Hello,

We are a young company that develops powered arms for people who have lost an arm above the elbow. Before we make sockets, we want volunteers to steer an arm at a table and tell us what they think. We need a motorised right arm with a five-digit robotic hand, mounted on its own test box. We expect to take two a year, and the first should reach volunteers soon.

The hand must carry 0.5 kg at any elbow angle; helpers pass it the objects. The elbow should go from straight to at least 90 degrees in under 4 seconds. The forearm should turn 50 degrees each way, and the hand should tip 15 degrees each way, both sideways and toward the palm. A fist should close within a second. The hand should feel soft, measure at most 230 mm from wrist to fingertip, and be at most 95 mm wide without the thumb.

The arm will be worn one day, so keep it under 3.5 kg. Arm and box together must stay under 20 kg. The stand may cover 850 x 750 mm of bench. We can't screw or clamp it down, and it must not tip itself over when something blocks the hand.

It works indoors, for an hour at a time, without a mains lead. Our charger has a 5.5 x 2.1 mm plug, and our laptops command it over USB. Volunteers sit beside it, so stay below 24 V. We need an emergency stop that halts all motion until someone resets it, and the elbow must not drop when power goes.

Money is tight: this is a cheap product, and we'd rather repair than replace. We assume you have what any prototype workshop has: lathes, mills, welding, sheet metal, plastics printing, woodworking, rubber and resin casting, and electronics, with outside suppliers for moulding, castings, gears and standard parts.

Kind regards

---

**What the arm has to hold**

I plan with 1.2 kg for the forearm, 0.27 kg for the hand and 0.5 kg in the palm. These masses are estimates until parts are weighed.

- Elbow, forearm level: (1.2 × 0.17 + 0.27 × 0.43 + 0.5 × 0.42) × 9.81 = 5.2 N m.
- Wrist: 0.27 × 9.81 × 0.08 + 4.9 × 0.074 = 0.57 N m.
- Blocked hand: the elbow drive, not the payload, sets the structure's load. It is worked out below.

Battery and electrics come to about 2.4 kg. With a 2.7 kg arm that would make 5.1 kg, over the 3.5 kg limit, so they go into the box.

**Where the motors go**

| Choice | Taken | Rejected, and why |
|---|---|---|
| Finger drives | Five servos in the forearm, one tendon per digit | Servos in the palm: 40 x 37 mm cases lying flat, two abreast, need 111 mm of length. A 230 mm hand less a 119 mm finger leaves exactly that, with nothing for wrist or knuckles |
| Elbow | Lead-screw actuator in the upper arm | Spur-geared motor on the axis: it needs a brake to hold without power |
| Wrist | Three small linear actuators round a sliding post | Two more finger servos in series: 0.45 N m rated, against 0.57 needed |
| Stand | Box on crossed feet | Box alone: it tips, as shown below |

**Elbow: 300 N on a 62 mm crank**

The rod's pin sits 46 and 42 mm from the elbow axis, a crank of 62 mm. With the arm straight the lever is 46 mm, so 300 N gives 13.9 N m against 5.2. The lever peaks at 62 mm near 45 degrees (18.7 N m) and falls to 26 mm at 103 degrees (7.8 N m), where the forearm is nearly upright. The full swing takes 98.7 mm of the 100 mm stroke, 2.8 s at 35 mm/s.

With the hand blocked at 45 degrees, the drive presses with (18.7 − 3.7) / 0.417 = 36 N. At the shoulder that makes 36 × 0.65 + 12.4 = 36 N m. Four M6 bolts on a 60 mm square take it, about 300 N each, with an aluminium plate behind the plywood. Their inserts' hold in the shell's PLA governs, and must be tested under lasting load.

An 8 mm steel shaft, fixed in the knuckle, turns in two flanged 608 bearings. Both seats are bored in line, because printed holes don't line up well enough.

**Keeping the box on the bench**

The long foot reaches 381 mm from the box's middle. Timber, battery and electrics hold the stand down with about 50 N m about its end; a palm blocked from above and the arm's weight lift with about 35. About the edge of the box alone it would be 26 against 44.

Pressing down is worse, because the forearm's weight then helps the drive. With 300 N at 30 degrees the palm would push with (18.1 + 4.5) / 0.417 = 54 N. That makes 54 × 1.38 = 75 N m about the foot's far end, against about 78 from all the weights. Blocked at the wrist it would be (18.1 + 4.5) / 0.352 × 1.315 = 84, and the stand would tip. So the driver, which as drawn gives 300 N both ways, must allow only 150 N as the forearm goes down: (9 + 4.5) / 0.352 × 1.315 = 50 N m. This still brings the forearm back from 103 degrees, where it leans past upright: 150 N on 26 mm gives 3.9 N m, and 5.2 × sin 13° = 1.2 is needed. The battery sits on the side away from the arm, which helps in the first case and costs a little in the second.

**Forearm roll**

A sixth servo drives 44 teeth through 24: 0.45 × 44/24 × 0.9 = 0.74 N m rated. With the wrist bent, hand and payload ask about 0.4. The wheel is cut on the roll shaft and is also the forearm's flange. The shaft's bearings stand 41 mm apart, so 18.7 N m loads each with at most 456 N. A 4 mm pin in a curved slot stops the roll at 60 degrees each way.

**Wrist on three legs**

Each leg gives 64 N, 16 mm from the centre. One leg against the other two gives 64 × 16 + 2 × 32 × 8 = 1.5 N m of bend. A hexagonal steel post in a brass bush takes the side loads and keeps the hand from twisting. The legs pull as well as push, so their ball joints are steel.

**One tendon per digit**

A spool of 7.5 mm radius turns 0.45 N m into a 60 N pull, and 1.18 N m at stall into 157 N. Sheath friction leaves about 73 % at the knuckle. A fist takes 29 mm of line: 29 / 7.5 = 3.9 rad, or 0.55 s at 400 degrees/s. Torsion springs reopen the joints. The line turns over ceramic eyelets at each joint, so it doesn't saw into the nylon.

Five stalled tendons push their sheaths down on the servo housing's roof with 785 N. A steel plate and a rib under the roof take this to the side walls.

**Pieces for two arms a year**

No piece is worth a production tool. Only the skins need moulds, and three moulds serve all nine.

| Pieces | Material | Process, and what it asks |
|---|---|---|
| Feet, posts | Pine | Sawn and drilled; the feet are half-lapped |
| Box panels | Plywood, 11 mm | Routed flat; thinned to 5 mm under switches and sockets |
| Upper arm shell, fork, shoulder plate, tabs, collar, wrist parts, palm and cover, battery strap | PLA | Filament printing; inserts or tapping screws for threads |
| Knuckle, servo housing, bed, lead rack | PETG | Filament printing; they stand round warm servos |
| Knuckle blocks, bones, spools | PA12 | Powder printing; fine holes in blocks and bones are drilled afterwards |
| Skins | Silicone | Pressed round a core |
| Backing plate, bearing retainer | Aluminium 5052 | Laser-cut, flat |
| Collar plate, sheath plate | Stainless 304 | Laser-cut, flat |
| Elbow shaft, wrist post | Steel 11SMnPb30 | Turned; the post from hexagon bar |
| Roll shaft | Aluminium 7075 | Turned, hobbed |
| Post bush | Brass | Turned, broached |
| Springs | Spring steel | Coiled |
| Control board | FR4 | Four layers |

Bought: servos, linear actuators, bearings, cardan joint, ball joints, eyelets, battery, switches and fasteners.

**Wires and the stop**

Eight forearm leads plug into a rack in the housing's window, where ties grip them. Most of the harness crosses the elbow in free loops and enters the box through a grommet; the elbow sensor's lead and one wrist lead run inside the upper arm. A 12 V, 7 Ah battery feeds the board through a 20 A fuse. The latching stop button drops a relay that cuts every motor and leaves the logic on; only a separate reset button restores the motors.

**Assembly and repair**

The stand comes first, then the upper arm with its actuator, then the knuckle with the roll drive. The box's front wall, right wall and lid wait until the wiring is in. Servos, spools and rack go on their bed, and the bed slides into the housing. The fingers go into the palm bare; tendons are threaded and knotted in the tips, and the skins are pulled on last. A slack tendon is taken up through the window by resetting its spool on the servo. The lid lifts off for the electrics.

**Check against the brief**

| Target | Verdict |
|---|---|
| 0.5 kg at any elbow angle | Elbow met: 13.9 N m for 5.2 when level; wrist 1.5 for 0.57, roll 0.74 for 0.4. Grip to be tested |
| Elbow to 90° in 4 s | Met: 103°, 2.8 s |
| Forearm 50° each way | Met: 60° |
| Hand 15° both ways | Met: 20° sideways, 25° toward and away from the palm |
| Fist in 1 s | Met unloaded, 0.55 s; loaded to be tested |
| Hand 230 x 95 mm | Met: 209 x 83 mm, or 89 mm wide with the palm's skin |
| Soft hand | Silicone on the digits only; the palm is hard. Missed in part. The palm needs a silicone skin too: at 3 mm a side the hand is 83 + 6 = 89 mm wide, for a fourth mould and some weight at the wrist. Still to be worked out: the cut-out round the thumb, and a thinner place under the little finger, whose tip comes within about 3 mm of the palm in a full fist |
| Arm 3.5 kg, all 20 kg | Estimated 2.7 and 15.5 kg, without the roll's brake and the palm's skin; to be weighed with both |
| Bench 850 x 750 mm | Met: 762 x 644 mm |
| No tipping when blocked | Missed as drawn: 35 of 50 N m when the hand is blocked from above, but 84 of 78 N m when it presses down at the wrist with 300 N. The driver's limit of 150 N must be added, for (9 + 4.5) / 0.352 × 1.315 = 50 of 78 N m, and tested |
| One hour on battery | To be tested; the mean current must stay well under 7 A, as a 7 Ah lead-acid battery gives less when emptied in an hour |
| Charger plug, USB, under 24 V | Met: both sockets in the back wall, 12 V. Still to be asked: is your charger made for 12 V lead-acid batteries, and 2 A at most? |
| Stop and reset | Missed in part. Every motor is cut until the reset, but the roll may still sag and the springs may open the fingers; how far is to be tested. When the relay drops, a spring-closed brake must hold the roll against hand and payload, and a friction ring under each servo horn must hold the fingers against springs and payload, yet let a helper prise them open. Plain drag won't do for the roll: 0.4 N m to hold and 0.4 to lift make 0.8, above the servo's 0.74. The brake costs weight and room in the knuckle, the rings some grip. Still to be worked out: where a brake of more than 0.4 N m fits at the roll shaft, and, by trial, how much drag the rings need |
| Elbow holds without power | Not shown: the lead screw must hold 5.2 / 0.046 = 113 N; to be tested, and if it creeps it needs a brake |
| Cheap, and soon | Not costed or dated: prices and delivery times must be had from suppliers |

Weak spots that stay open:

- Elbow to fingertip is 561 mm, longer than most adults'. Servos and wrist legs stand in line, and a wearable version must shorten this.
- The roll has no brake and may sag without power; no volunteers until the brake is in.
- When the elbow presses the hand on something, a wrist leg may see about 135 N, twice its own force. This is an estimate to be tested. Before release the elbow's upward 300 N must come down (level, it needs 113 N), or stronger legs go in.
- In a fist, only about half of a servo's pull reaches the fingertip.
- The loops of wire at the elbow can snag; they need a guard.
- PLA softens in a hot car, so the arm must not be left in one.
- Something that blocks the forearm itself, within about 200 mm of the elbow, can still tip the stand, even with the 150 N limit. A longer foot or less force must be worked out.

The roll's brake, the spools' friction rings, the palm's skin and the elbow's downward limit are not in the model that follows. No release before all four are in and tested, and with them the lower upward force or the stronger wrist legs. The downward limit is tested with a spring scale at the wrist: with 0.5 kg in the palm and the elbow at 30 degrees it should read about 13.5 / 0.352 = 38 N, and 78 / 1.315 = 59 N would tip the stand.

design.py (build123d, millimetres) builds the pieces and their assembly, and ends with product, the parts list, where each made piece names the folder of its shop programs. Its other words: bodies: what moves as one, the first standing still; joins: how the copies of a body hold; joints: a tree, each at 0 in the pose drawn; stops: copies that meet at the end of a range; loops: pins that close a linkage; couples: gears, screws, belts and cables; springs: their two ends; cables: drawn only; order: each copy with the way it comes from, and how far; show: about six seconds of the product at work; carries: the load of its use; yearly: how many are made in a year; spec: the ratings, loads, sizes and flows of such a product; drives: what moves each axis; tools: tool points with their payload. Part 1 of 4:

FILE: design.py
"""Printed prosthetic arm on its test box: elbow, forearm roll, three-legged wrist and five tendon-driven digits."""
import functools
import math
from bisect import bisect
from itertools import accumulate

from build123d import *


# ---- Stand
STUD_W, STUD_H, STUD_EDGE = 89, 38, 4  # 2 x 4 stud
LONG_FOOT, CROSS_FOOT, LAP_PLAY = 762, 644, 0.2
BOARD = 11
BOX_W, BOX_H = 380, 508
BOX_D = 380
WALL_H = BOX_H - 2 * BOARD
FLOOR_TOP = STUD_H + BOARD
POST = 38  # corner posts
POST_X, POST_Y = BOX_W / 2 - BOARD - POST / 2, BOX_D / 2 - BOARD - POST / 2
FRONT_SCREW_Z = (50, WALL_H - 50)
SIDE_SCREW_Z = (80, WALL_H - 80)
FOOT_SCREW_AT = 120
WOOD_CLEAR, WOOD_SINK, WOOD_PILOT, WOOD_PILOT_DEPTH, PANEL_PILOT = 4.2, 8.2, 2.5, 32, 2
HARNESS_AT, HARNESS_HOLE, GROMMET_BORE = (-64, 340), 25, 19  # y and z in the left wall
STOP_AT, STOP_HOLE = (-90, 470), 22.3  # y and z in the right wall, outside the arm's sweep: a 22 mm push button (IEC 60947-5-1)
SWITCH_AT, RESET_AT, SWITCH_HOLE = (100, 380), (100, 450), 19.2  # x and z in the back wall
USB_AT, USB_HOLE = (-110, 480), 22.3
CHARGE_AT, CHARGE_HOLE = (60, 150), 8.2  # a 5.5 x 2.1 socket for the charger
RECESS_D, PANEL_T = 34, 5  # the board is thinned to what these five can clamp
ENTRY_CLIP_Z, BOARD_CLIP_AT = 295, (-105, 290)  # one clip grips the harness under the grommet and one under the board
CLIP_BORE, CLIP_T, CLIP_SCREW_X = 6.5, 2, 10  # the harness's 38 cores fill 84 % of the opening, and are squeezed
BATTERY, BATTERY_X = (65, 151, 94), 105  # 12 V 7 Ah block
FUSE, FUSE_EAR, FUSE_Z = (26, 36, 14), (19, 2), 230  # holders, screwed by their ears to the back wall
FUSE_X = {"battery": 115, "charge": CHARGE_AT[0]}
STRAP_T, STRAP_W, STRAP_EAR, STRAP_LIP = 4, 26, 16, 12
STRAP_SCREW_X = BATTERY[0] / 2 + STRAP_T + STRAP_EAR / 2 + 1

# ---- Control board on the back wall
PCB_W, PCB_H, PCB_T, PCB_CORNER, PCB_STAND = 180, 140, 1.6, 3, 7
PCB_AT = (-20, 390)
PCB_HOLES = [(x, y) for x in (-PCB_W / 2 + 5, 0, PCB_W / 2 - 5) for y in (-PCB_H / 2 + 5, PCB_H / 2 - 5)]
POWER_PITCH = 3.96  # JST VH plug of the elbow actuator
SERVO_CHANNELS, CHANNEL_PITCH = ("little", "ring", "middle", "index", "thumb", "roll"), 23
SOCKETS = {name: (-76 + CHANNEL_PITCH * k, -56) for k, name in enumerate(SERVO_CHANNELS)} | {
    "leg 1": (-68, 58), "leg 2": (-44, 58), "leg 3": (-20, 58), "elbow": (14, 58), "sensor": (36, 58), "stop": (56, 58), "reset": (72, 58), "battery": (82, -46), "usb": (-87, 18)}

# ---- Screws in prints
TAP_PILOT, TAP_CLEAR, SMALL_PILOT, SMALL_CLEAR = 2.3, 3.2, 1.8, 2.5
M3_CLEAR, M4_CLEAR, M6_CLEAR = 3.4, 4.5, 6.6
PUSH, SLIDE = 0.2, 0.3  # play a side between prints
INSERT_HOLES = {3: 4, 4: 5.6, 6: 8}  # for heat-set inserts, by thread
RING_GRIP, RING_PLAY = 0.03, 0.02  # a bored bearing seat under size, and over size for a ring that slips in
SEAT_OVER, SHAFT_PLAY = 0.01, 0.02  # a shaft's seat over size, a sliding shaft under size
LEAD_SLOT = (18, 7)  # passes a five-way plug
GROOVED_PIN_GRIP = 0.01  # reamed under size; the pin's grooves do the holding

# ---- Upper arm: origin on the wall's outer face, x negative toward the elbow
ARM_Z = 372
PLATE_T, PLATE_H = 8, 130
PLATE_W, BACKING_T = 92, 3.04
SHOULDER_BOLTS = [(y, z) for y in (-30, 30) for z in (-30, 30)]  # M6 on a 60 mm square
ROOT_HOLE, ROOT_PILOT, ROOT_WALL = 25, 34, 20
SEAM_X, SPIGOT_L, SHELL_WALL, FORK_WALL = -219, 22, 3, 4.5
SEAM_ROW = (SEAM_X, -35, 35, -44, 56, 3.2)
SHELL_ROWS = (SEAM_ROW, (-174, -37, 37, -52, 58, 3.2), (-102, -40, 40, -60, 60, 3.2), (-65, -42, 42, -62, 60, 3.2), (-PLATE_T, -43, 43, -62, 59, 3.2))
FORK_ROWS = ((-358, -30, 30, -27, 30, 5), (-334, -31, 31, -30, 38, 5), (-300, -33, 33, -33, 46, 3.8), (-246, -34.5, 34.5, -40, 54, 3.3), SEAM_ROW)
STEP_X, RIM_Z, SEAM_RIM_Z, DECK_SLOT = -65, 45, 42, 43
FORK_SIDE = ((SEAM_X + 1, SEAM_RIM_Z), (-228, SEAM_RIM_Z), (-301, 16), (-352, -2), (-357, -13), (-350, -27), (-340, -60), (SEAM_X + 1, -60))
VENT = ((-117, -29), (-60, -19), (-62, -40), (-108, -41))  # the window that the actuator's lead leaves by
VENT_SCOOP = ((-128, -29), (-46, -6), (-58, -46), (-112, -46))
TAB_SIDE = ((-25, -23), (-PLATE_T, -23), (-PLATE_T, 5), (-13, 5), (-13, 22), (-25, 22))
TAB_Y, TAB_SCREW, TAB_SEAT, TAB_FOOT = 32, (-19, 12), 39, (37, -9)
SEAM_SCREW, SEAM_SEAT, SEAM_INSERT = (-210, -22), 32.5, 28.5
TAIL_PIN, TAIL_SEAT, TAIL_NUT = (-58, 36), 28, 24
ELBOW = (-334, -13)
ELBOW_BEND, ELBOW_LIMITS = 61, (-4, 103)  # from the straight arm; the actuator's limit switches open a degree further
CHEEK_Y, TONGUE_Y, CLEVIS_Y, BOSS_Y = 15.5, 14.5, 22.5, 24
SENSOR_Y, SENSOR_SCREWS = BOSS_Y + 0.5, ((14, 4), (14, -4))
ELBOW_SHAFT_D, SENSOR_SHAFT_D, SHAFT_FLAT, SET_FLAT = 8, 4, 0.5, 8
ELBOW_SHAFT_Z = (-CHEEK_Y - 7.5, SENSOR_Y - 1, SENSOR_Y - 0.5, SENSOR_Y + 4)  # plain end, shoulder, start of the sensor's flat, far end

# ---- Elbow actuator, 100 mm stroke: origin on the tail pin, x negative toward the rod
RAM_CLOSED, RAM_STROKE, RAM_EYE, RAM_ROD = 222, 100, 6.1, 20
RAM_GEARBOX, RAM_TUBE, RAM_CAP, RAM_MOTOR = (-39, -10), -191, -201, (-110, -35, 38)
RAM_SCREW = (-13, 16.5, 13.5)  # seat of a screw on each side of the gearbox
RAM_CAP_SCREW, RAM_TAPPED = (RAM_CAP + 3, 5.5, 16), 17  # and of the cap
RAM_PROFILE = ((-8, -15), (8, -15), (17, -6), (17, 12), (9, 22), (-9, 22), (-17, 12), (-17, -6))

# ---- Knuckle: origin on the elbow axis, z along the forearm
KNUCKLE_TOP = 60
KNUCKLE_ROWS = ((20, -43, 40, -25, 25, 5), (38, -43, 42, -32, 32, 4), (50, -43, 42, -36, 36, 3.6), (KNUCKLE_TOP, -42, 42, -36, 36, 3.6))
KNUCKLE_CREASE = ((4, 19), (-9, 61))
TONGUE_SIDE = ((-42, 24), (-39, 8), (-38, -5), (-32, -10), (-25, -7), (-8, -12), (13, -9), (44, 30), (-20, 30))
HUB_R, FORK_TIP_R = 16, 24
ROD_PIN, ROD_BOSS_R, ROD_SEAT, ROD_SHOULDER = (46, 42), 14, 15.5, 30
ROD_NUT = ROD_SHOULDER - ROD_SEAT

# ---- Forearm roll
ROLL_POSE, ROLL_RANGE = 15, 60
MODULE, PINION_TEETH, WHEEL_TEETH, BACKLASH = 0.8, 24, 44, 0.08
ROLL_RATIO, GEAR_CENTRES, PINION_ANGLE = WHEEL_TEETH / PINION_TEETH, MODULE * (PINION_TEETH + WHEEL_TEETH) / 2, 158
LOWER_BEARING_Z, UPPER_BEARING_Z, RETAINER_T = 11, 52, 2.28
ELBOW_BEARING, UPPER_BEARING, LOWER_BEARING = (8, 22, 7), (12, 21, 5), (10, 19, 5)  # F608, 6801 and 6800
BEARING_FLANGE = (25, 1.5)
WHEEL_Z, WHEEL_PCD, WHEEL_ROOM, ROLL_PILOT = (61, 69), 26, 51, 10  # the wheel is cut on the shaft, and is the forearm's flange
ROLL_SEATS_D = (LOWER_BEARING[0], UPPER_BEARING[0], 14.4)  # lower seat, upper seat, shoulder
ROLL_SHAFT_TOP, CIRCLIP = 77.5, (11.5, 1.1)  # groove to DIN 471 for a 12 mm shaft
RETAINER_SCREWS = ((16, 15), (16, -15))
DRIVE_PIN, DRIVE_PIN_AT = (3, 12), (0, 10)  # clocks the collar on the wheel
ROLL_STOP, ROLL_STOP_R, ROLL_STOP_ANGLE, ROLL_STOP_RISE = (4, 16), 30, -30, 6  # a dowel in the knuckle, in a curved slot of the collar
PLATE_D, SHEET_T = 38, 1.52  # steel plates spread the load of the collar's screws and of the sheaths

# ---- Standard servo, 25-tooth spline: origin on the case's top, z along the shaft
SERVO_X, SERVO_W, SERVO_H, SERVO_TAB_Z, SERVO_TAB_T, SERVO_TAB_L = (-10, 30), 20, 37, -10, 2.5, 7
SERVO_HOLES = [(x, y) for x in (-14, 34) for y in (-5, 5)]  # 48 x 10
SERVO_BOOT, LEAD_Z, LEAD_WAY = (2, 5.6, 4), -32, 3.6  # the lead leaves by a boot under the spline's end
SPLINE_TEETH, SPLINE_D, SPLINE_ROOT, SPLINE_Z, PINION_TOP = 25, 5.9, 5.4, (1, 5), 6.6
SERVO_STALL, SERVO_RATED, SERVO_SPEED = 1.18, 0.45, 400
HORN_D, HORN_Z, HORN_PCD, HORN_HOLE = 20, (3.5, 6), 14, 2.5  # round aluminium horn
GEAR_YIELD, TENDON_YIELD = 0.9, 0.73  # share of the servo's torque that friction leaves; a sheath turns through 4 rad at most, at a friction of 0.08
SPOOL_D, SPOOL_R, SPOOL_GROOVE, SPOOL_TOP, LINE_D = 18, 7.5, (7.5, 9.5), 11.5, 0.7  # 270 degrees wind 35 mm of line; a fist takes 29
ANCHOR_D, ANCHOR_DEPTH, LINE_SLOT, KNOT_D, KNOT_AT, SLOT_LIP = 5.8, 3, 1.2, 3, 4.6, 1  # the hub that the line's loop lies round, and its knot's seat

# ---- Forearm: the knuckle's origin, turned by the roll
COLLAR_Z, HOUSING_TOP, HOUSING_WALL, ROOF_T = (61, 78), 205, 3, 5
HULL_W, HULL_FLAT, HULL_SIDE = 90, 54, -22
HULL_D, HULL_BACK, BACK_WALL = 76, (12, 10), 6  # the back wall carries the tendons' pull
HOUSING_STEPS = ((COLLAR_Z[1], 0), (184, 0), (199, 2), (HOUSING_TOP, 7))  # height, and how far the wall is drawn in
WINDOW_W, WINDOW_Z = 52, (82, 194)
LUG_SCREW_Y, LUG_SCREW_Z, LUG_T = (-8, 8), 86, 8
SERVO_TOP_Y, FIRST_ROW, ROW_PITCH = -7, 92, 20.5
SERVO_ROWS = {"middle": (0, -14, 1), "little": (1, -24, 1), "ring": (2, -19.5, 1), "thumb": (3, 21, -1), "index": (4, 5, -1)}  # row, x of the shaft, way the case points
BED_SCREW_ROWS = ((0, 0), (0, 1), (4, 0), (4, 1))  # row and end of the posts that are screwed from behind
BED_WEB, BED_WEB_X = (ROW_PITCH - LEAD_WAY) / 2, 37.4  # webs join each staggered post to its neighbour against the tendons' pull, and leave the leads a way outside them
SHEATH_D, SHEATH_Y, FERRULE = 2, -13, (3.5, 4)
SHEATH_SEATS = {"little": -23, "ring": -18, "middle": -13, "index": 12, "thumb": 20}
SHEATH_PLATE, ROOF_RIB = (54, 8), (11, 12)  # the rib under the roof takes the sheaths' push into the side walls
FRAME_FOOT, FRAME_TOP, FRAME_WALL, FRAME_GAP = 6, 319, 3, 42
FRAME_SIZES = ((33.5, 28), (31, 26.5))  # half width and half depth, at the foot and the top
FRAME_SCREWS = [(x, y) for x in (-32, 32) for y in (-18, 18)]
CAP_SCREWS = ((-27.5, -5), (27.5, -5), (0, 23))
LEAD_HOLE = (5, 18.5)
CAP_T, CAP_SIZE = 8, (37, 30)
ROD_SLOT, ROD_SLOT_R, ROD_SLOT_SKEW = (17, 13), 15.3, -4  # each rod's way through the end plate lies round its sweep at full tilt, bend and lift

# ---- Lead rack across the window: it holds the forearm's eight connectors, and keeps their leads off the tendons
RACK_AT, RACK_Y, RACK_T, RACK_WALL, RACK_LIP = (5.5, 121.5), -21, 2, 1.6, 2.5  # x and z of the connectors' middle, and y of the floor
RACK_ORDER = ("middle", "little", "ring", "thumb", "index", "leg 1", "leg 3", "leg 2")
CONNECTOR_L, CONNECTOR_T, SERVO_POLES, LEG_POLES = 24, 4, (3, 2.54), (5, 1.5)  # number and pitch of the poles
FENCE_X, FENCE_Z = (-35, -32.5), (144.5, FIRST_ROW + 3.5 * ROW_PITCH)  # the leads come forward between this wall of the bed and the housing
RACK_FLOOR = ((FENCE_X[0], FENCE_Z[0]), (-15, FENCE_Z[0]), (-4.5, 130.5), (4, 104), (14, 89.5), (34.5, 105), (34.5, 117), (26, 122), (26, 140), (15, 140), (-14, FENCE_Z[1] + 1), (FENCE_X[0], FENCE_Z[1] + 1))
RACK_POSTS = ((-32, FENCE_Z[1] - 3, 6), (22, 136, 8), (30, 112, 9))  # x, z and width of the bed's posts that it is screwed to
INLET_TIE, OUTLET_TIE, STRAP_AT = (-20, 152), (-5, -26), -8  # x and z; across and along the rack; along the rack
TIE_W, TIE_T, TIE_LOOP, TIE_SLOT = 2.5, 0.9, (5.4, 4.8), (2, 3.4)  # the 30 cores fill 85 % of a loop

# ---- Wrist
WRIST_Z, LEG_R, LEG_ANGLES, LEG_SKEW = 352, 16, (270, 30, 150), -20
BALL_D, BALL_RISE, SOCKET_D, SOCKET_L, STUD_THREADS = 6, 7, 9, 13, (5.5, 10)
STUD_AF, STUD_HEX, STUD_BOSS, FOOT_WEB = 5.5, 2.5, 11, 2.5  # each stud's hexagon sits in a pocket while its nut is tightened
LEG_FOOT_Z = HOUSING_TOP + FRAME_FOOT + BALL_RISE
CLEVIS_Z, CLEVIS_W, CLEVIS_PIN_Z, CLEVIS_PIN_D = (SOCKET_L, 31), 16, 26, 3
LEG_BODY, LEG_W, LEG_ROD, LEG_STROKE = (31, 68, 89, 97), 14, 9, 20
WRIST_LIFT, WRIST_TILT, WRIST_BEND = 3, 20, 25  # at full tilt and full bend together, the legs' stroke leaves 2 mm of the lift
POST_AF, POST_PLAY, POST_Z, POST_SPIGOT = 7.938, 0.04, 305, 5
BUSH_AF, BUSH_D, BUSH_GRIP, BUSH_Z, GUIDE_D, GUIDE_Z = 14.287, 12, 0.03, (313, 324, 332), 16, 317  # brass guide of the post: foot, shoulder and top
CARDAN_D, CARDAN_HALF, CARDAN_BORE, CARDAN_PIN = 11, 17, 7, 14
SHEATH_GAP_R, SHEATH_GAP_ANGLES, SHEATH_HOLE = 12.5, {"left": 210, "right": 330}, 6  # between the legs

# ---- Palm: origin at the wrist's centre
PALM_ROWS = ((0, -34, 31, -25, 18, 3), (11, -38, 29, -25, 18, 3.2), (24, -43, 27, -22, 17, 3.4), (39, -45, 25, -18, 16, 3.4), (50, -45, 29, -16, 16, 3.8),
             (66, -44, 38, -13.5, 16, 5), (84, -41, 38, -13, 15.5, 5))
PALM_EDGE = ((-46, 72), (0, 82), (42, 74))
PALM_FACET = ((-1, -17, -34), (24, -29, -44), (50, -35, -47), (76, -39, -46))  # the bevel along the little finger's side: z, x in front, x behind
PALM_CUP, CUP_R, CUP_DEPTH, CUP_LEAN = (-8, -15.8, 51), 150, 1.6, 10  # the hollow of the hand
CUFF_Z, CUFF_GROOVE, PALM_HOLE = 2.5, (0.8, 0.4), (-3, 70, 2.5)  # the line round the wrist's edge; y, z and diameter of the hole into the little finger's socket
PALM_ROOM = (12, 58)
PUCK_Z, PUCK_SIZE, PUCK_Y, BRIDGE_LAYER = (BALL_RISE - 2, 12), (25, 18.5), -3.5, 0.2
PEG_X, PEG_D, PEG_PILOT = 7, 2.5, 2.1
PUCK_SCREW_X, PUCK_SEAT = (-6, 6), 16
COVER, COVER_Y, COVER_SCREWS, COVER_SEAT = (-33, 13, 20, 57), 9.5, ((-29, 26), (-4, 52)), 11.5
COVER_OPENING = ((-28, 19), (11, 19), (11, 55), (-31, 55), (-31, 27))

# ---- Digits: origin on a joint's pin, z along the digit, flexing toward -y
FINGERS = {"little": (-30, 86, "Little"), "ring": (-10.5, 90, "Long"), "middle": (9, 90, "Long"), "index": (28.5, 87, "Index")}  # knuckle x and z, size
PROXIMAL = {"Little": 40, "Long": 60, "Index": 47, "Thumb": 44}
MIDDLE_L, TIP_L, THUMB_TIP_L, THUMB_LEAN = 28, 31, 31, 2
THUMB_AT, THUMB_ANGLE, THUMB_TURN = (32, -3, 29), 54, 30  # it is turned about its length, so that it closes on the index finger
SKINS = {"Little": (30, 0), "Long": (47, 2.4), "Index": (34, 0), "Thumb": (31, 0.8)}  # length under the middle pin, and the slit there
# A finger's skin is a sleeve and a tip, each across one joint, so that one mould serves all four
FOLD_L, FOLD_WALL = 8, 0.9  # a skin is thin and loose this far each side of a pin
BEAD_L, BEAD_DEPTH, BEAD_SHIFT = 3.5, 1, 0.4  # sleeve and tip end in beads that lie in one groove, deepest at the back
BONE_W, THUMB_W, SKIN, SKIN_GRIP, SEAM_GAP, FULL = (15.8, 14.8, 14.2), 22, 1.5, 0.4, 0.1, 3  # bone across at the three joints
KNUCKLE_JOINT = dict(r=6, slot=6.2, fork=10.2, line=5.3, wire=0.8, coil=9, preload=80)  # eye radius, spring slot, inner fork, tendon's way from the pin, spring
FINGER_JOINT = dict(r=4.6, slot=5.6, fork=8.9, line=4.5, wire=0.7, coil=7.2, preload=70)
PIN_D, PIN_L, PIN_HOLE, EYE_D, JOINT_PLAY, NOTCH, LINE_HOLE = 2, 14, 1.95, 2.08, 0.25, 42, 1.6
PIN_REAMER, EYE_DRILL, DRILL_OVER = 1.97, 2.1, 0.05  # these clear the sintered holes; each other hole gets the next larger drill
SPRING_TURNS, SPRING_LEG = 6, 10
LEG_HOLE, LEG_HOLE_SHIFT = 1.4, 0.2  # drilled for a spring's leg, which lies against its back
EYELET_D, EYELET_L, EYELET_BORE, EYELET_BELL, EYELET_SEAT = 2.5, 4, 1, 2, 2.55  # the tendon bends over a ceramic eyelet's mouth, of radius 2, on each side of a joint
WAY_END, CHANNEL_W, CHANNEL_FLOOR = 14, 3, 3.4  # beyond this from a pin the tendon lies in an open channel, under the skin
BLOCK_Z, TANG_Z, TANG_W, TANG_SCREW_Z, TANG_SEAT, TANG_LINE = -8, -17, 9, -12.5, 11.5, 5
FLEX, TIP_FLEX, THUMB_FLEX = 85, 65, 70

ADD, CUT, KEEP = Mode.ADD, Mode.SUBTRACT, Mode.INTERSECT
UPRIGHT = (Align.CENTER, Align.CENTER, Align.MIN)
X, Y, Z = Vector(1, 0, 0), Vector(0, 1, 0), Vector(0, 0, 1)
ALONG_Z = Plane((0, 0, 0), x_dir=Z, z_dir=Y)
SIDE = Plane.XZ  # an outline in x and z; its normal is -y


# ---- Features that many pieces share
def polar(r, angle):
    return r * math.cos(math.radians(angle)), r * math.sin(math.radians(angle))


def rod(at, along, d, length, mode=ADD):
    with Locations(Plane(at, z_dir=along)):
        Cylinder(d / 2, length, align=UPRIGHT, mode=mode)


def bore(at, along, d, depth, lead=0.0):
    """A round hole, with a lead-in or countersink of that width."""
    rod(at, along, d, depth, CUT)
    if lead:
        with Locations(Plane(at, z_dir=along)):
            Cone(d / 2 + lead, d / 2, lead, align=UPRIGHT, mode=CUT)


def drilled(at, along, d, depth):
    """A blind hole that ends in the drill's point."""
    rod(at, along, d, depth, CUT)
    with Locations(Plane(Vector(at) + Vector(along) * depth, z_dir=along)):
        Cone(d / 2, 0, 0.3 * d, align=UPRIGHT, mode=CUT)


def slot(at, along, lengthwise, size, depth, lead=0.0):
    """A slotted hole of that length and width, with a lead-in."""
    with BuildSketch(Plane(at, x_dir=lengthwise, z_dir=along)) as sketch:
        SlotOverall(*size)
    extrude(sketch.sketch, depth, mode=CUT)
    if lead:
        with BuildSketch(Plane(at, x_dir=lengthwise, z_dir=along)) as mouth:
            SlotOverall(*(side + 2 * lead for side in size))
        extrude(mouth.sketch, lead, taper=45, mode=CUT)


def slab(x, y, z, mode=ADD):
    with Locations((sum(x) / 2, sum(y) / 2, sum(z) / 2)):
        Box(abs(x[1] - x[0]), abs(y[1] - y[0]), abs(z[1] - z[0]), mode=mode)


def both(half):
    return -half, half


def outline(plane, points, r=0):
    with BuildSketch(plane) as sketch:
        Polygon(*points, align=None)
        if r:
            fillet(sketch.vertices(), r)
    return sketch.sketch


def prism(plane, points, span, mode=ADD, r=0):
    """An outline on a plane, drawn out between two heights above it."""
    extrude(outline(plane.offset(min(span)), points, r), abs(span[1] - span[0]), dir=plane.z_dir, mode=mode)


def hexagon(across_flats, at=(0, 0), turn=0):
    return [(at[0] + x, at[1] + y) for x, y in (polar(across_flats / math.sqrt(3), turn + 60 * k) for k in range(6))]


def stud_pocket(x, y, mouth, floor, lead=0.5):
    """Takes a ball stud's hexagon with a push fit, behind a lead-in."""
    size, inner = STUD_AF + 2 * PUSH, mouth + math.copysign(lead, floor - mouth)
    prism(Plane.XY, hexagon(size, (x, y)), (mouth, floor), CUT)
    loft([outline(Plane.XY.offset(z), hexagon(across, (x, y))) for z, across in ((mouth, size + 2 * lead), (inner, size))], ruled=True, mode=CUT)


def ellipse(z, half_x, half_y, y=0):
    with BuildSketch(Plane.XY.offset(z)) as sketch:
        with Locations((0, y)):
            Ellipse(half_x, half_y)
    return sketch.sketch


def turned(profile, mode=ADD):
    """A profile of (radius, z) turned about z."""
    revolve(outline(Plane.XZ, profile), Axis.Z, mode=mode)


def section(x, y0, y1, z0, z1, n):
    """A rounded outline across x. n: 2 is an ellipse, 6 nearly square."""
    y, z, edges = (y0 + y1) / 2, (z0 + z1) / 2, []
    for high in (z1 - z, z0 - z):
        turns = [k * math.pi / 400 for k in range(401)]
        fine = [Vector(x, y + (y1 - y) * math.copysign(abs(math.cos(t)) ** (2 / n), math.cos(t)), z + high * (math.sin(t) ** (2 / n) if 0 < k < 400 else 0)) for k, t in enumerate(turns)]
        run = [0, *accumulate((b - a).length for a, b in zip(fine, fine[1:]))]
        spots = [(bisect(run, s := run[-1] * k / 12) - 1, s) for k in range(1, 12)]
        points = [fine[0], *(fine[i] + (fine[i + 1] - fine[i]) * ((s - run[i]) / (run[i + 1] - run[i])) for i, s in spots), fine[-1]]
        ways = [Vector(0, 0, math.copysign(run[-1] / 12, way * high)) for way in (1, -1)]
        edges.append(Edge.make_spline(points, ways, parameters=list(range(13)), scale=False))
    return Wire(edges)


def even(rows, count):
    """Rows at even steps, on curves that pass through the given ones and never overshoot them."""
    steps = [math.hypot(b[0] - a[0], max(abs(v - u) for u, v in zip(a[1:5], b[1:5]))) for a, b in zip(rows, rows[1:])]
    rates = [[(v - u) / h for u, v in zip(a, b)] for a, b, h in zip(rows, rows[1:], steps)]
    slopes = [rates[0], *([2 * p * q / (p + q) if p * q > 0 else 0 for p, q in zip(a, b)] for a, b in zip(rates, rates[1:])), rates[-1]]
    out = []
    for i in range(count):
        s, k = i * sum(steps) / (count - 1), 0
        while k < len(steps) - 1 and s > steps[k]:
            s, k = s - steps[k], k + 1
        t, h = s / steps[k], steps[k]
        out.append([(1 + 2 * t) * (1 - t) ** 2 * a + t * (1 - t) ** 2 * h * p + t * t * (3 - 2 * t) * b + t * t * (t - 1) * h * q for a, b, p, q in zip(rows[k], rows[k + 1], slopes[k], slopes[k + 1])])
    return out


def inset(row, wall, x=None):
    return (row[0] if x is None else x, row[1] + wall, row[2] - wall, row[3] + wall, row[4] - wall, row[5])


def body(rows, at=Plane.XY, count=10):
    """A smooth solid through rows (x, y0, y1, z0, z1, n); with at=ALONG_Z they read (z, x0, x1, y0, y1, n)."""
    return Solid.make_loft([at * section(*r) for r in (even(rows, count) if len(rows) > 2 else rows)])


def gear_outline(teeth, z):
    """Involute teeth, 20 degrees; the first points along x."""
    pitch, angle = MODULE * teeth / 2, math.radians(20)
    base, tip, root = pitch * math.cos(angle), pitch + MODULE, pitch - 1.25 * MODULE
    start = max(base, root)

    def half(r):
        a = math.acos(min(base / r, 1))
        return math.degrees((math.pi * MODULE - BACKLASH) / (4 * pitch) + math.tan(angle) - angle - math.tan(a) + a)

    radii = [start + (tip - start) * (k / 4) ** 1.5 for k in range(5)]
    with BuildSketch(Plane.XY.offset(z)) as sketch:
        with BuildLine():
            for k in range(teeth):
                mid, step = 360 * k / teeth, 360 / teeth
                for side in (-1, 1):
                    Spline([polar(r, mid + side * half(r)) for r in radii])
                    if root < base:
                        Line(polar(root, mid + side * half(base)), polar(base, mid + side * half(base)))
                ThreePointArc(polar(tip, mid - half(tip)), polar(tip, mid), polar(tip, mid + half(tip)))
                ThreePointArc(polar(root, mid + half(start)), polar(root, mid + step / 2), polar(root, mid + step - half(start)))
        make_face()
    return sketch.sketch


def spline_teeth(play=0.0):
    return [polar((SPLINE_ROOT if k % 2 else SPLINE_D) / 2 + play, 180 * k / SPLINE_TEETH) for k in range(2 * SPLINE_TEETH)]


def place(at, along, x=None):
    return Plane(at, x_dir=x, z_dir=along).location


def spot(frame, *point):
    return (frame * Pos(*point)).position


def way(frame, *direction):
    return (spot(frame, *direction) - frame.position).normalized()


# ---- Where the links stand
UPPER = Pos(-BOX_W / 2, 0, ARM_Z)
FORE = UPPER * Pos(ELBOW[0], 0, ELBOW[1]) * Rot(0, ELBOW_BEND - 90, 0)
ROLL = FORE * Rot(0, 0, ROLL_POSE)
HAND = ROLL * Pos(0, 0, WRIST_Z)
TAIL, ROD_EYE = spot(UPPER, TAIL_PIN[0], 0, TAIL_PIN[1]), spot(FORE, ROD_PIN[0], 0, ROD_PIN[1])
RAM_LENGTH = (ROD_EYE - TAIL).length
RAM = Pos(TAIL) * Rot(0, math.degrees(math.asin((ROD_EYE - TAIL).Z / RAM_LENGTH)), 0)
ROLL_SERVO = Pos(*polar(GEAR_CENTRES, PINION_ANGLE), KNUCKLE_TOP) * Rot(0, 0, -90)
PINION = Pos(ROLL_SERVO.position) * Rot(0, 0, PINION_ANGLE - 180 + 180 / PINION_TEETH + (PINION_ANGLE - ROLL_POSE) * ROLL_RATIO)
SERVOS = {name: place((x, SERVO_TOP_Y, FIRST_ROW + row * ROW_PITCH), -Y, X * side) for name, (row, x, side) in SERVO_ROWS.items()}
LEG_FEET = [Vector(*polar(LEG_R, a + LEG_SKEW), LEG_FOOT_Z) for a in LEG_ANGLES]
LEG_HEADS = [Vector(*polar(LEG_R, a), WRIST_Z) for a in LEG_ANGLES]
LEG_LENGTH = (LEG_HEADS[0] - LEG_FEET[0]).length
LEGS = [place(foot, head - foot, (foot + head).cross(Z).cross(head - foot)) for foot, head in zip(LEG_FEET, LEG_HEADS)]
ROOTS = {name: Pos(x, 0, z) for name, (x, z, _) in FINGERS.items()} | {"thumb": Pos(THUMB_AT) * Rot(0, THUMB_ANGLE, 0) * Rot(0, 0, -THUMB_TURN)}
SHEATH_GAPS = {side: polar(SHEATH_GAP_R, angle) for side, angle in SHEATH_GAP_ANGLES.items()}
CLIPS = [place((BOARD - BOX_W / 2, HARNESS_AT[0], ENTRY_CLIP_Z), X, Y), place((BOARD_CLIP_AT[0], BOX_D / 2 - BOARD, BOARD_CLIP_AT[1]), -Y, X)]
PCB = place((PCB_AT[0], BOX_D / 2 - BOARD - PCB_STAND, PCB_AT[1]), -Y, X)
FUSE_SEATS = {name: place((x, BOX_D / 2 - BOARD, FUSE_Z), -Y, X) for name, x in FUSE_X.items()}
RACK = place((RACK_AT[0], RACK_Y, RACK_AT[1]), -Y, (4, 0, 3))  # x across the connectors, y toward the drives, z out of the window
LEAD_TIES = [place((INLET_TIE[0], RACK_Y, INLET_TIE[1]), -Y, Z), RACK * Pos(OUTLET_TIE)]
LID = Pos(0, 0, FLOOR_TOP + WALL_H)


# ---- Stand
def foot(length, lap):
    with BuildPart() as part:
        with BuildSketch(Plane.YZ):
            with Locations((0, STUD_H / 2)):
                RectangleRounded(STUD_W, STUD_H, STUD_EDGE)
        extrude(amount=length / 2, both=True)
        slab(both(STUD_W / 2 + LAP_PLAY), both(STUD_W), lap, CUT)  # half lap
        for x in both(FOOT_SCREW_AT):
            drilled((x, 0, STUD_H), -Z, WOOD_PILOT, WOOD_PILOT_DEPTH)
        if length == LONG_FOOT:
            for x in both(STRAP_SCREW_X):
                drilled((BATTERY_X + x, 0, STUD_H), -Z, WOOD_PILOT, WOOD_PILOT_DEPTH)
    return part.part


def make_long_foot():
    return foot(LONG_FOOT, (STUD_H / 2, STUD_H))


def make_cross_foot():
    return foot(CROSS_FOOT, (0, STUD_H / 2))


# Each panel lies flat with its outer face up, but the floor with its inner one: size, countersunk screw holes, other holes (x, y, diameter)
FRONT_SCREWS = [(x, z - WALL_H / 2) for x in both(POST_X) for z in FRONT_SCREW_Z]
SIDE_SCREWS = [(y, z - WALL_H / 2) for y in both(POST_Y) for z in SIDE_SCREW_Z]
FOOT_SCREWS = [(x, 0) for x in both(FOOT_SCREW_AT)] + [(0, y) for y in both(FOOT_SCREW_AT)]
CORNERS = [(x, y) for x in both(POST_X) for y in both(POST_Y)]
WALL_MID = FLOOR_TOP + WALL_H / 2
PANEL_PARTS = {"back_wall": [(-x, z - WALL_MID, d) for (x, z), d in ((RESET_AT, SWITCH_HOLE), (SWITCH_AT, SWITCH_HOLE), (USB_AT, USB_HOLE), (CHARGE_AT, CHARGE_HOLE))],
               "right_wall": [(STOP_AT[0], STOP_AT[1] - WALL_MID, STOP_HOLE)]}
BACK_PILOTS = ([(PCB_AT[0] + x, PCB_AT[1] + y) for x, y in PCB_HOLES] + [(BOARD_CLIP_AT[0] + x, BOARD_CLIP_AT[1]) for x in both(CLIP_SCREW_X)]
               + [(x - FUSE_EAR[0], FUSE_Z) for x in FUSE_X.values()])
PANELS = {
    "floor": ((BOX_W, BOX_D), FOOT_SCREWS, [(BATTERY_X + x, 0, WOOD_CLEAR) for x in both(STRAP_SCREW_X)]),
    "lid": ((BOX_W, BOX_D), [], []),
    "front_wall": ((BOX_W - 2 * BOARD, WALL_H), FRONT_SCREWS, []),
    "right_wall": ((BOX_D, WALL_H), SIDE_SCREWS, PANEL_PARTS["right_wall"]),
    "left_wall": ((BOX_D, WALL_H), SIDE_SCREWS, [(0, ARM_Z - WALL_MID, ROOT_HOLE), (-HARNESS_AT[0], HARNESS_AT[1] - WALL_MID, HARNESS_HOLE),
                                                 *((y, ARM_Z + z - WALL_MID, M6_CLEAR) for y, z in SHOULDER_BOLTS),
                                                 *((y - HARNESS_AT[0], ENTRY_CLIP_Z - WALL_MID, PANEL_PILOT) for y in both(CLIP_SCREW_X))]),
    "back_wall": ((BOX_W - 2 * BOARD, WALL_H), FRONT_SCREWS, [*PANEL_PARTS["back_wall"], *((-x, z - WALL_MID, PANEL_PILOT) for x, z in BACK_PILOTS)]),
}


def panel(name):
    size, screws, holes = PANELS[name]
    with BuildPart() as part:
        Box(*size, BOARD, align=UPRIGHT)
        for x, y in screws:
            bore((x, y, BOARD), -Z, WOOD_CLEAR, BOARD, (WOOD_SINK - WOOD_CLEAR) / 2)
        for x, y, d in holes:
            bore((x, y, BOARD), -Z, d, BOARD)
        for x, y, _ in PANEL_PARTS.get(name, []):
            bore((x, y, PANEL_T), Z, RECESS_D, BOARD)
        if name == "floor":
            for x, y in CORNERS:
                bore((x, y, 0), Z, WOOD_CLEAR, BOARD, (WOOD_SINK - WOOD_CLEAR) / 2)
    return part.part


def make_floor():
    return panel("floor")


def make_lid():
    return panel("lid")


def make_front_wall():
    return panel("front_wall")


def make_back_wall():
    return panel("back_wall")


def make_left_wall():
    return panel("left_wall")


def make_right_wall():
    return panel("right_wall")


def make_corner_post():
    with BuildPart() as part:
        Box(POST, POST, WALL_H, align=UPRIGHT)
        for z in FRONT_SCREW_Z:
            bore((0, -POST / 2, z), Y, WOOD_PILOT, POST)
        for z in SIDE_SCREW_Z:
            bore((-POST / 2, 0, z), X, WOOD_PILOT, POST)
        drilled((0, 0, 0), Z, WOOD_PILOT, WOOD_PILOT_DEPTH)
    return part.part


def make_battery_strap():
    half, top = BATTERY[0] / 2 + PUSH, BATTERY[2]
    right = [(half, top), (half, 0), (half + STRAP_T + STRAP_EAR, 0), (half + STRAP_T + STRAP_EAR, STRAP_T), (half + STRAP_T, STRAP_T), (half + STRAP_T, top + STRAP_T)]
    with BuildPart() as part:
        prism(SIDE, right + [(-x, z) for x, z in right[::-1]], both(STRAP_W / 2))
        end = BATTERY[1] / 2 + PUSH
        slab(both(STRAP_W / 2), both(end + STRAP_T), (top - STRAP_LIP, top + STRAP_T))
        slab(both(STRAP_W / 2), both(end), (0, top), CUT)
        for x in both(STRAP_SCREW_X):
            bore((x, 0, STRAP_T), -Z, WOOD_CLEAR, STRAP_T, (WOOD_SINK - WOOD_CLEAR) / 2)
    return part.part


def make_control_board():
    with BuildPart() as part:
        with BuildSketch():
            RectangleRounded(PCB_W, PCB_H, PCB_CORNER)
            with Locations(*PCB_HOLES):
                Circle(TAP_CLEAR / 2, mode=CUT)
        extrude(amount=PCB_T)
    return part.part


# ---- Upper arm
def make_backing_plate():
    with BuildPart() as part:
        with BuildSketch():
            RectangleRounded(PLATE_W, PLATE_H, 8)
            Circle(ROOT_HOLE / 2 + 2, mode=CUT)
            with Locations(*SHOULDER_BOLTS):
                Circle(M6_CLEAR / 2, mode=CUT)
        extrude(amount=BACKING_T)
    return part.part


def make_shoulder_plate():
    with BuildPart() as part:
        with BuildSketch(Plane.YZ):
            RectangleRounded(PLATE_W, PLATE_H, 10)
        extrude(amount=-PLATE_T)
        rod((-PLATE_T, 0, 0), -X, ROOT_PILOT, 3)
        chamfer(part.faces().sort_by(Axis.X)[0].edges(), 0.6)
        bore((0, 0, 0), -X, ROOT_HOLE, PLATE_T + 3, 1)
        for y, z in SHOULDER_BOLTS:
            bore((0, y, z), -X, M6_CLEAR, PLATE_T, 0.5)
        for y in both(TAB_FOOT[0]):
            bore((0, y, TAB_FOOT[1]), -X, TAP_CLEAR, PLATE_T)
            bore((0, y, TAB_FOOT[1]), -X, 6.5, 3)
    return part.part


@functools.cache
def shell_body():
    return body(SHELL_ROWS)


def seam_prism(wall, x0, x1):
    return body((inset(SEAM_ROW, wall, x0), inset(SEAM_ROW, wall, x1)))


def make_upper_arm_shell():
    root, socket = -PLATE_T - ROOT_WALL, SEAM_X + SPIGOT_L + 1
    with BuildPart() as room:
        add(body([inset(SEAM_ROW, SHELL_WALL + 1, socket - 1), *(inset(r, SHELL_WALL) for r in SHELL_ROWS[1:-1]), inset(SHELL_ROWS[-1], SHELL_WALL, root)]))
        add(seam_prism(SHELL_WALL, SEAM_X - 1, socket))
        prism(SIDE, [(0, 24), (STEP_X, 24), (STEP_X, RIM_Z - SHELL_WALL), (SEAM_X - 2, SEAM_RIM_Z - SHELL_WALL), (SEAM_X - 2, 70), (0, 70)], both(50), CUT)
    with BuildPart() as part:
        add(shell_body())
        add(room.part, mode=CUT)
        prism(SIDE, [(STEP_X, RIM_Z), (STEP_X, 70), (SEAM_X - 1, 70), (SEAM_X - 1, SEAM_RIM_Z)], both(50), CUT)
        slab((SEAM_X - 1, STEP_X), both(DECK_SLOT / 2), (30, 70), CUT)
        # seat of the actuator's tail
        slab((STEP_X - 1, TAIL_PIN[0] + 12), both(9 + SLIDE), (20, TAIL_PIN[1] + 12), CUT)
        bore((TAIL_PIN[0], -50, TAIL_PIN[1]), Y, 6.3, 100)
        bore((TAIL_PIN[0], -TAIL_SEAT, TAIL_PIN[1]), -Y, 10.5, 20)
        prism(SIDE, hexagon(10.3, TAIL_PIN, 30), (-TAIL_NUT, -50), CUT)
        loft([outline(SIDE.offset(31), VENT, 2), outline(SIDE.offset(44), VENT_SCOOP, 2)], ruled=True, mode=CUT)
        prism(SIDE, VENT, (20, 31), CUT, 2)
        # root
        bore((-PLATE_T, 0, 0), -X, ROOT_HOLE, ROOT_WALL + 1)
        bore((-PLATE_T, 0, 0), -X, ROOT_PILOT + 2 * PUSH, 3.5, 0.5)
        for y, z in SHOULDER_BOLTS:
            bore((-PLATE_T, y, z), -X, INSERT_HOLES[6], 15, 0.4)
        for side in (-1, 1):
            prism(SIDE, [(x + (1 if x == -PLATE_T else 0), z) for x, z in TAB_SIDE], (side * TAB_Y, side * 50), CUT)
            bore((TAB_SCREW[0], side * TAB_Y, TAB_SCREW[1]), -side * Y, INSERT_HOLES[3], 8, 0.3)
            bore((SEAM_SCREW[0], side * 20, SEAM_SCREW[1]), side * Y, M4_CLEAR, 20)
            bore((SEAM_SCREW[0], side * SEAM_SEAT, SEAM_SCREW[1]), side * Y, 10, 10)
    return part.part


def make_front_tab():
    with BuildPart() as part:
        with BuildSketch(SIDE.offset(TAB_Y)):
            Polygon(*[(x + (1 if x == -PLATE_T else 0), z) for x, z in TAB_SIDE], align=None)
            offset(amount=-PUSH / 2, kind=Kind.INTERSECTION)
        extrude(amount=20)
        add(shell_body(), mode=KEEP)
        bore((TAB_SCREW[0], -TAB_Y, TAB_SCREW[1]), -Y, M3_CLEAR, 20)
        bore((TAB_SCREW[0], -TAB_SEAT, TAB_SCREW[1]), -Y, 6.5, 10)
        bore((-PLATE_T, -TAB_FOOT[0], TAB_FOOT[1]), -X, TAP_PILOT, 11)
    return part.part


def make_back_tab():
    with BuildPart() as part:
        add(mirror(make_front_tab(), Plane.XZ, mode=Mode.PRIVATE))
    return part.part


def make_elbow_fork():
    x, z = ELBOW
    with BuildPart() as part:
        add(body(FORK_ROWS))
        prism(SIDE, FORK_SIDE, both(50), KEEP, 0.9)
        add(seam_prism(SHELL_WALL + PUSH, SEAM_X - 2, SEAM_X + SPIGOT_L) & Solid.make_box(60, 100, 100, Plane((SEAM_X - 10, -50, SEAM_RIM_Z - SHELL_WALL - PUSH - 100))))
        add(seam_prism(2 * SHELL_WALL + PUSH, SEAM_X - 8, SEAM_X + SPIGOT_L + 1), mode=CUT)
        add(body([inset(FORK_ROWS[2], FORK_WALL, x + 22), inset(FORK_ROWS[3], FORK_WALL), inset(SEAM_ROW, FORK_WALL + 1, SEAM_X - 6)], count=6), mode=CUT)
        slab((SEAM_X + 30, x), both(DECK_SLOT / 2), (20, 70), CUT)
        # room for the knuckle
        with BuildPart(mode=CUT):
            slab((x - 30, x + 72), both(BOSS_Y + 0.5), (z + 12, 70))
            bore((x, -50, z), Y, 2 * FORK_TIP_R - 4, 100)
        slab((x - 30, x + HUB_R + 2), both(CHEEK_Y), (-60, 10), CUT)
        slab((x, x + 26), both(CHEEK_Y), (z - 9, 10), CUT)
        bore((x, -CHEEK_Y - ELBOW_BEARING[2] - 1, z), Y, ELBOW_BEARING[1] - RING_GRIP, 70)  # both seats, in line from the far side
        for side in (-1, 1):
            bore((x, side * CHEEK_Y, z), side * Y, BEARING_FLANGE[0] + 2 * SLIDE, BEARING_FLANGE[1])
            bore((x, side * (CHEEK_Y + BEARING_FLANGE[1]), z), side * Y, ELBOW_BEARING[1] - RING_GRIP, 1, 0.4)
            rod((SEAM_SCREW[0], side * 20, SEAM_SCREW[1]), side * Y, 12, SEAM_INSERT - 21)
            bore((SEAM_SCREW[0], side * 40, SEAM_SCREW[1]), -side * Y, INSERT_HOLES[4], 21)
            bore((SEAM_SCREW[0], side * SEAM_INSERT, SEAM_SCREW[1]), side * Y, INSERT_HOLES[4] + 1, 5)
        # seat of the angle sensor on the far cheek
        slab((x - 30, x + 19), (SENSOR_Y, 40), (-60, 70), CUT)
        for dx, dz in SENSOR_SCREWS:
            bore((x + dx, SENSOR_Y, z + dz), -Y, SMALL_PILOT, 6)
        slot((x + 35, 40, z), -Y, X, LEAD_SLOT, 20)
    return part.part


def make_elbow_shaft():
    r, small = (ELBOW_SHAFT_D - SHAFT_PLAY) / 2, SENSOR_SHAFT_D / 2
    front, shoulder, flat_start, end = ELBOW_SHAFT_Z
    with BuildPart() as part:
        turned([(0, front), (r - 0.5, front), (r, front + 0.5), (r, shoulder - 0.5), (r - 0.5, shoulder), (small, shoulder), (small, end - 0.3), (small - 0.3, end), (0, end)])
        slab((ELBOW_SHAFT_D / 2 - SHAFT_FLAT, r), both(r), both(SET_FLAT / 2), CUT)  # for the set screw
        slab((small - SHAFT_FLAT, r), both(r), (flat_start, end), CUT)  # drives the sensor
    return part.part


# ---- Elbow and roll
def lead_slot(floor, reach):
    """In a servo's frame: its boot and lead slide down this as it goes in."""
    slab((SERVO_X[0] - SERVO_BOOT[0] - 2 * SLIDE, 0), both(SERVO_BOOT[1] / 2 + SLIDE), (floor, 1), CUT)
    slab((SERVO_X[0] - reach, 0), both(LEAD_WAY / 2), (floor, 1), CUT)


def servo_pocket(frame):
    floor = -SERVO_H - 0.5
    with Locations(frame):
        slab((SERVO_X[0] - SLIDE, SERVO_X[1] + SLIDE), both(SERVO_W / 2 + SLIDE), (floor, 1), CUT)
        slab((SERVO_X[0] - SERVO_TAB_L - SLIDE, SERVO_X[1] + SERVO_TAB_L + SLIDE), both(SERVO_W / 2 - 0.5), (SERVO_TAB_Z, 1), CUT)
        lead_slot(floor, 20)
        for x, y in SERVO_HOLES:
            bore((x, y, SERVO_TAB_Z), -Z, TAP_PILOT, 9)


def retainer_outline(z, play=0.0):
    with BuildSketch(Plane.XY.offset(z)) as sketch:
        Circle(12.3 + play)
        with Locations((RETAINER_SCREWS[0][0] - 4, 0)):
            RectangleRounded(18 + 2 * play, 2 * RETAINER_SCREWS[0][1] + 10 + 2 * play, 5)
    return sketch.sketch

def make_elbow_knuckle():
    (x0, z0), (x1, z1) = KNUCKLE_CREASE
    pin_x, pin_z = ROD_PIN
    with BuildPart() as part:
        add(body(KNUCKLE_ROWS, ALONG_Z, 8))
        for side in (-1, 1):
            prism(SIDE, [(x0, z0), (70, z0), (70, z1), (x1, z1)], (side * CLEVIS_Y, side * 50), CUT)
        prism(SIDE, [(22, 19), (60, 19), (60, 32)], both(30), CUT)
        prism(SIDE, [(20, 24), (pin_x, pin_z - ROD_BOSS_R + 1), (pin_x, pin_z + ROD_BOSS_R - 1), (36, KNUCKLE_TOP - 1), (20, KNUCKLE_TOP - 1)], both(CLEVIS_Y))
        rod((pin_x, -BOSS_Y, pin_z), Y, 2 * ROD_BOSS_R, 2 * BOSS_Y)
        bore((0, -50, 0), Y, 2 * FORK_TIP_R, 100)
        prism(SIDE, TONGUE_SIDE, both(TONGUE_Y), r=3)
        rod((0, -TONGUE_Y, 0), Y, 2 * HUB_R, 2 * TONGUE_Y)
        rod((0, SLIDE - CHEEK_Y, 0), Y, 12, 2 * (CHEEK_Y - SLIDE))  # stops on the inner rings
        bore((0, -CHEEK_Y, 0), Y, ELBOW_SHAFT_D, 2 * CHEEK_Y)
        bore((0, 0, -HUB_R - 1), Z, INSERT_HOLES[4], HUB_R - 5)
        bore((0, 0, -7), Z, M4_CLEAR, 5)
        # clevis for the actuator's rod
        slab((pin_x - 14.5, 70), both(RAM_ROD / 2 + 0.5), (0, pin_z + 15), CUT)
        bore((pin_x, -BOSS_Y, pin_z), Y, 6.3, 2 * BOSS_Y)
        bore((pin_x, -ROD_SEAT, pin_z), -Y, 11, 10)
        prism(SIDE, hexagon(8.3, ROD_PIN), (PUSH - ROD_NUT, -30), CUT)
        # the 6801 is pressed to its shoulder and the 6800 floats; roll servo and stop
        bore((0, 0, UPPER_BEARING_Z + 5), -Z, UPPER_BEARING[1] - RING_GRIP, 5, 0.4)
        bore((0, 0, UPPER_BEARING_Z), -Z, LOWER_BEARING[1] + 2 * SLIDE, UPPER_BEARING_Z - LOWER_BEARING_Z - 6)
        bore((0, 0, LOWER_BEARING_Z + 6), -Z, LOWER_BEARING[1] + RING_PLAY, 7.5, SLIDE - RING_PLAY / 2)
        extrude(retainer_outline(UPPER_BEARING_Z + 5, SLIDE), 4, mode=CUT)
        for x, y in RETAINER_SCREWS:
            bore((x, y, UPPER_BEARING_Z + 5), -Z, TAP_PILOT, 9)
        servo_pocket(ROLL_SERVO)
        bore((*polar(ROLL_STOP_R, ROLL_STOP_ANGLE), KNUCKLE_TOP), -Z, ROLL_STOP[0], ROLL_STOP[1] - ROLL_STOP_RISE, 0.4)
    return part.part


def make_roll_shaft():
    low, seat, (z0, z1) = LOWER_BEARING_Z, UPPER_BEARING_Z, WHEEL_Z
    groove, width = CIRCLIP
    small, large, shoulder = ((d + SEAT_OVER) / 2 for d in ROLL_SEATS_D)
    shank = (UPPER_BEARING[0] - SHAFT_PLAY) / 2  # the upper bearing slides over it
    with BuildPart() as part:
        turned([(0, low - 0.5), (small - 0.5, low - 0.5), (small, low), (small, low + 5), (shank - 0.3, low + 5), (shank, low + 5.3), (shank, seat - width), (groove / 2, seat - width),
                (groove / 2, seat), (large, seat), (large, seat + 5), (shoulder, seat + 5), (shoulder, z1),
                (ROLL_PILOT / 2, z1), (ROLL_PILOT / 2, ROLL_SHAFT_TOP - 0.5), (ROLL_PILOT / 2 - 0.5, ROLL_SHAFT_TOP), (0, ROLL_SHAFT_TOP)])
        extrude(gear_outline(WHEEL_TEETH, z0), z1 - z0, dir=Z)
        for x, y in WHEEL_SCREWS:
            bore((x, y, z0), Z, 3, z1 - z0)
        bore((*DRIVE_PIN_AT, z0), Z, DRIVE_PIN[0], z1 - z0)
    return part.part


WHEEL_SCREWS = [polar(WHEEL_PCD / 2, 60 * k) for k in range(6)]


def make_bearing_retainer():
    with BuildPart() as part:
        extrude(retainer_outline(0), RETAINER_T)
        bore((0, 0, 0), Z, 18, RETAINER_T)
        for x, y in RETAINER_SCREWS:
            bore((x, y, 0), Z, TAP_CLEAR, RETAINER_T)
    return part.part


def make_collar_plate():
    with BuildPart() as part:
        with BuildSketch():
            Circle(PLATE_D / 2)
            Circle(ROLL_PILOT / 2 + 1, mode=CUT)
            with Locations(*WHEEL_SCREWS):
                Circle(TAP_CLEAR / 2, mode=CUT)
        extrude(amount=SHEET_T)
    return part.part


HORN_HOLES = [polar(HORN_PCD / 2, 90 * k) for k in range(4)]


def make_spool():
    """The line ends in a knotted loop round the hub, which the horn shuts in, and makes one dead turn on the drum; the screw bears on the spool alone.
    Slack is taken up through the window: 25 teeth of the spline and four pegs give 100 settings, 0.5 mm of line apart, and none can slip."""
    r, drum, (g0, g1), seat = SPOOL_D / 2, SPOOL_R - LINE_D / 2, SPOOL_GROOVE, HORN_Z[1]
    with BuildPart() as part:
        turned([(TAP_CLEAR / 2, seat), (r, seat), (r, g0 - 0.5), (drum, g0), (drum, g1), (r, g1 + 0.5), (r, SPOOL_TOP), (TAP_CLEAR / 2, SPOOL_TOP)])
        for x, y in HORN_HOLES:  # pegs in the horn's holes
            rod((x, y, seat), -Z, HORN_HOLE - PUSH, HORN_Z[1] - HORN_Z[0])
        with BuildSketch(Plane.XY.offset(seat).rotated((0, 0, 45))):  # the loop's groove, the knot's seat, and a slot with round lips out to the drum
            Circle(r + 1)
            Circle(drum, mode=CUT)
            Rectangle(2 * r, LINE_SLOT, align=(Align.MIN, Align.CENTER))
            fillet([v for v in vertices() if abs(Vector(v).length - drum) < 0.01 and 0 < abs(v.Y) < LINE_SLOT], SLOT_LIP)
            Rectangle(r, LINE_SLOT + 2.5 * SLOT_LIP, align=(Align.MIN, Align.CENTER), mode=KEEP)
            Circle(ANCHOR_D / 2 + LINE_SLOT)
            with Locations((KNOT_AT, 0)):
                Circle(KNOT_D / 2)
            Circle(ANCHOR_D / 2, mode=CUT)
        extrude(amount=ANCHOR_DEPTH, mode=CUT)
    return part.part


# ---- Forearm
def hull(z, k=0.0, back=BACK_WALL - HOUSING_WALL):
    """The forearm's eight-sided outline, drawn in by k, and let out behind by back."""
    w, d = HULL_W / 2 - k, HULL_D / 2 - k
    right = [(HULL_FLAT / 2 - 0.4 * k, -d), (w, HULL_SIDE + 0.45 * k), (w, HULL_D / 2 - HULL_BACK[1] - 0.45 * k), (HULL_W / 2 - HULL_BACK[0] - 0.4 * k, d + back)]
    return outline(Plane.XY.offset(z), right + [(-x, y) for x, y in right[::-1]], 5)


def track(radius, middle, half_angle, width, depth):
    """A curved slot in the collar's underside, for what stands on the knuckle at that angle."""
    with BuildSketch(Plane.XY.offset(COLLAR_Z[0])) as sketch:
        with BuildLine(mode=Mode.PRIVATE) as arc:
            CenterArc((0, 0), radius, middle - ROLL_POSE - half_angle, 2 * half_angle)
        SlotArc(arc.edge(), width)
    extrude(sketch.sketch, depth, dir=Z, mode=CUT)


def make_collar():
    z0, z1 = COLLAR_Z
    inner, seat = HULL_W / 2 - HOUSING_WALL - PUSH, WHEEL_Z[1]
    with BuildPart() as part:
        extrude(hull(z0), z1 - z0, dir=Z)
        chamfer(part.faces().sort_by(Axis.Z)[0].edges(), 0.6)
        for side in (-1, 1):
            slab((side * inner, side * (inner - LUG_T)), both(15), (z1, LUG_SCREW_Z + 6))
        chamfer(part.faces().sort_by(Axis.Z)[-2:].edges(), 1)
        for side in (-1, 1):
            for y in LUG_SCREW_Y:
                bore((side * inner, y, LUG_SCREW_Z), -side * X, INSERT_HOLES[3], LUG_T, 0.3)
        # room for the gears, and the slot whose ends stop the roll
        bore((0, 0, z0), Z, WHEEL_ROOM, seat - z0)
        track(GEAR_CENTRES, PINION_ANGLE, ROLL_RANGE + 2, MODULE * (PINION_TEETH + 2) + 1.2, seat - z0)
        track(ROLL_STOP_R, ROLL_STOP_ANGLE, ROLL_RANGE - math.degrees(SLIDE / ROLL_STOP_R), ROLL_STOP[0] + 2 * SLIDE, ROLL_STOP_RISE)
        bore((0, 0, seat), Z, ROLL_PILOT + PUSH, z1 - seat, 0.5)
        bore((*DRIVE_PIN_AT, seat), Z, DRIVE_PIN[0] + PUSH, z1 - seat, 0.3)
        for x, y in WHEEL_SCREWS:
            bore((x, y, seat), Z, M3_CLEAR, z1 - seat)
    return part.part


BED_BACK = HULL_D / 2 - HOUSING_WALL
BED_POSTS = {(row, end): spot(SERVOS[name], SERVO_HOLES[2 * end][0], 0, 0) for name, (row, _, _) in SERVO_ROWS.items() for end in (0, 1)}
BED_POST_RIM = SERVO_X[1] + SERVO_TAB_L - SERVO_HOLES[-1][0]  # from a post's screws to its outer face
BED_SCREWS = [(BED_POSTS[key].X, BED_POSTS[key].Z + 6) for key in BED_SCREW_ROWS]
SIDE_HOLES = ((-12, 162), (21, 102))  # y and z of the test lead and of the wrist lead that leave on the thumb's side
TEST_HOLE = 6
LINE_STARTS = {name: Vector(x + SPOOL_R * (-1 if name == "little" else 1), SERVO_TOP_Y - sum(SPOOL_GROOVE) / 2, FIRST_ROW + row * ROW_PITCH) for name, (row, x, _) in SERVO_ROWS.items()}
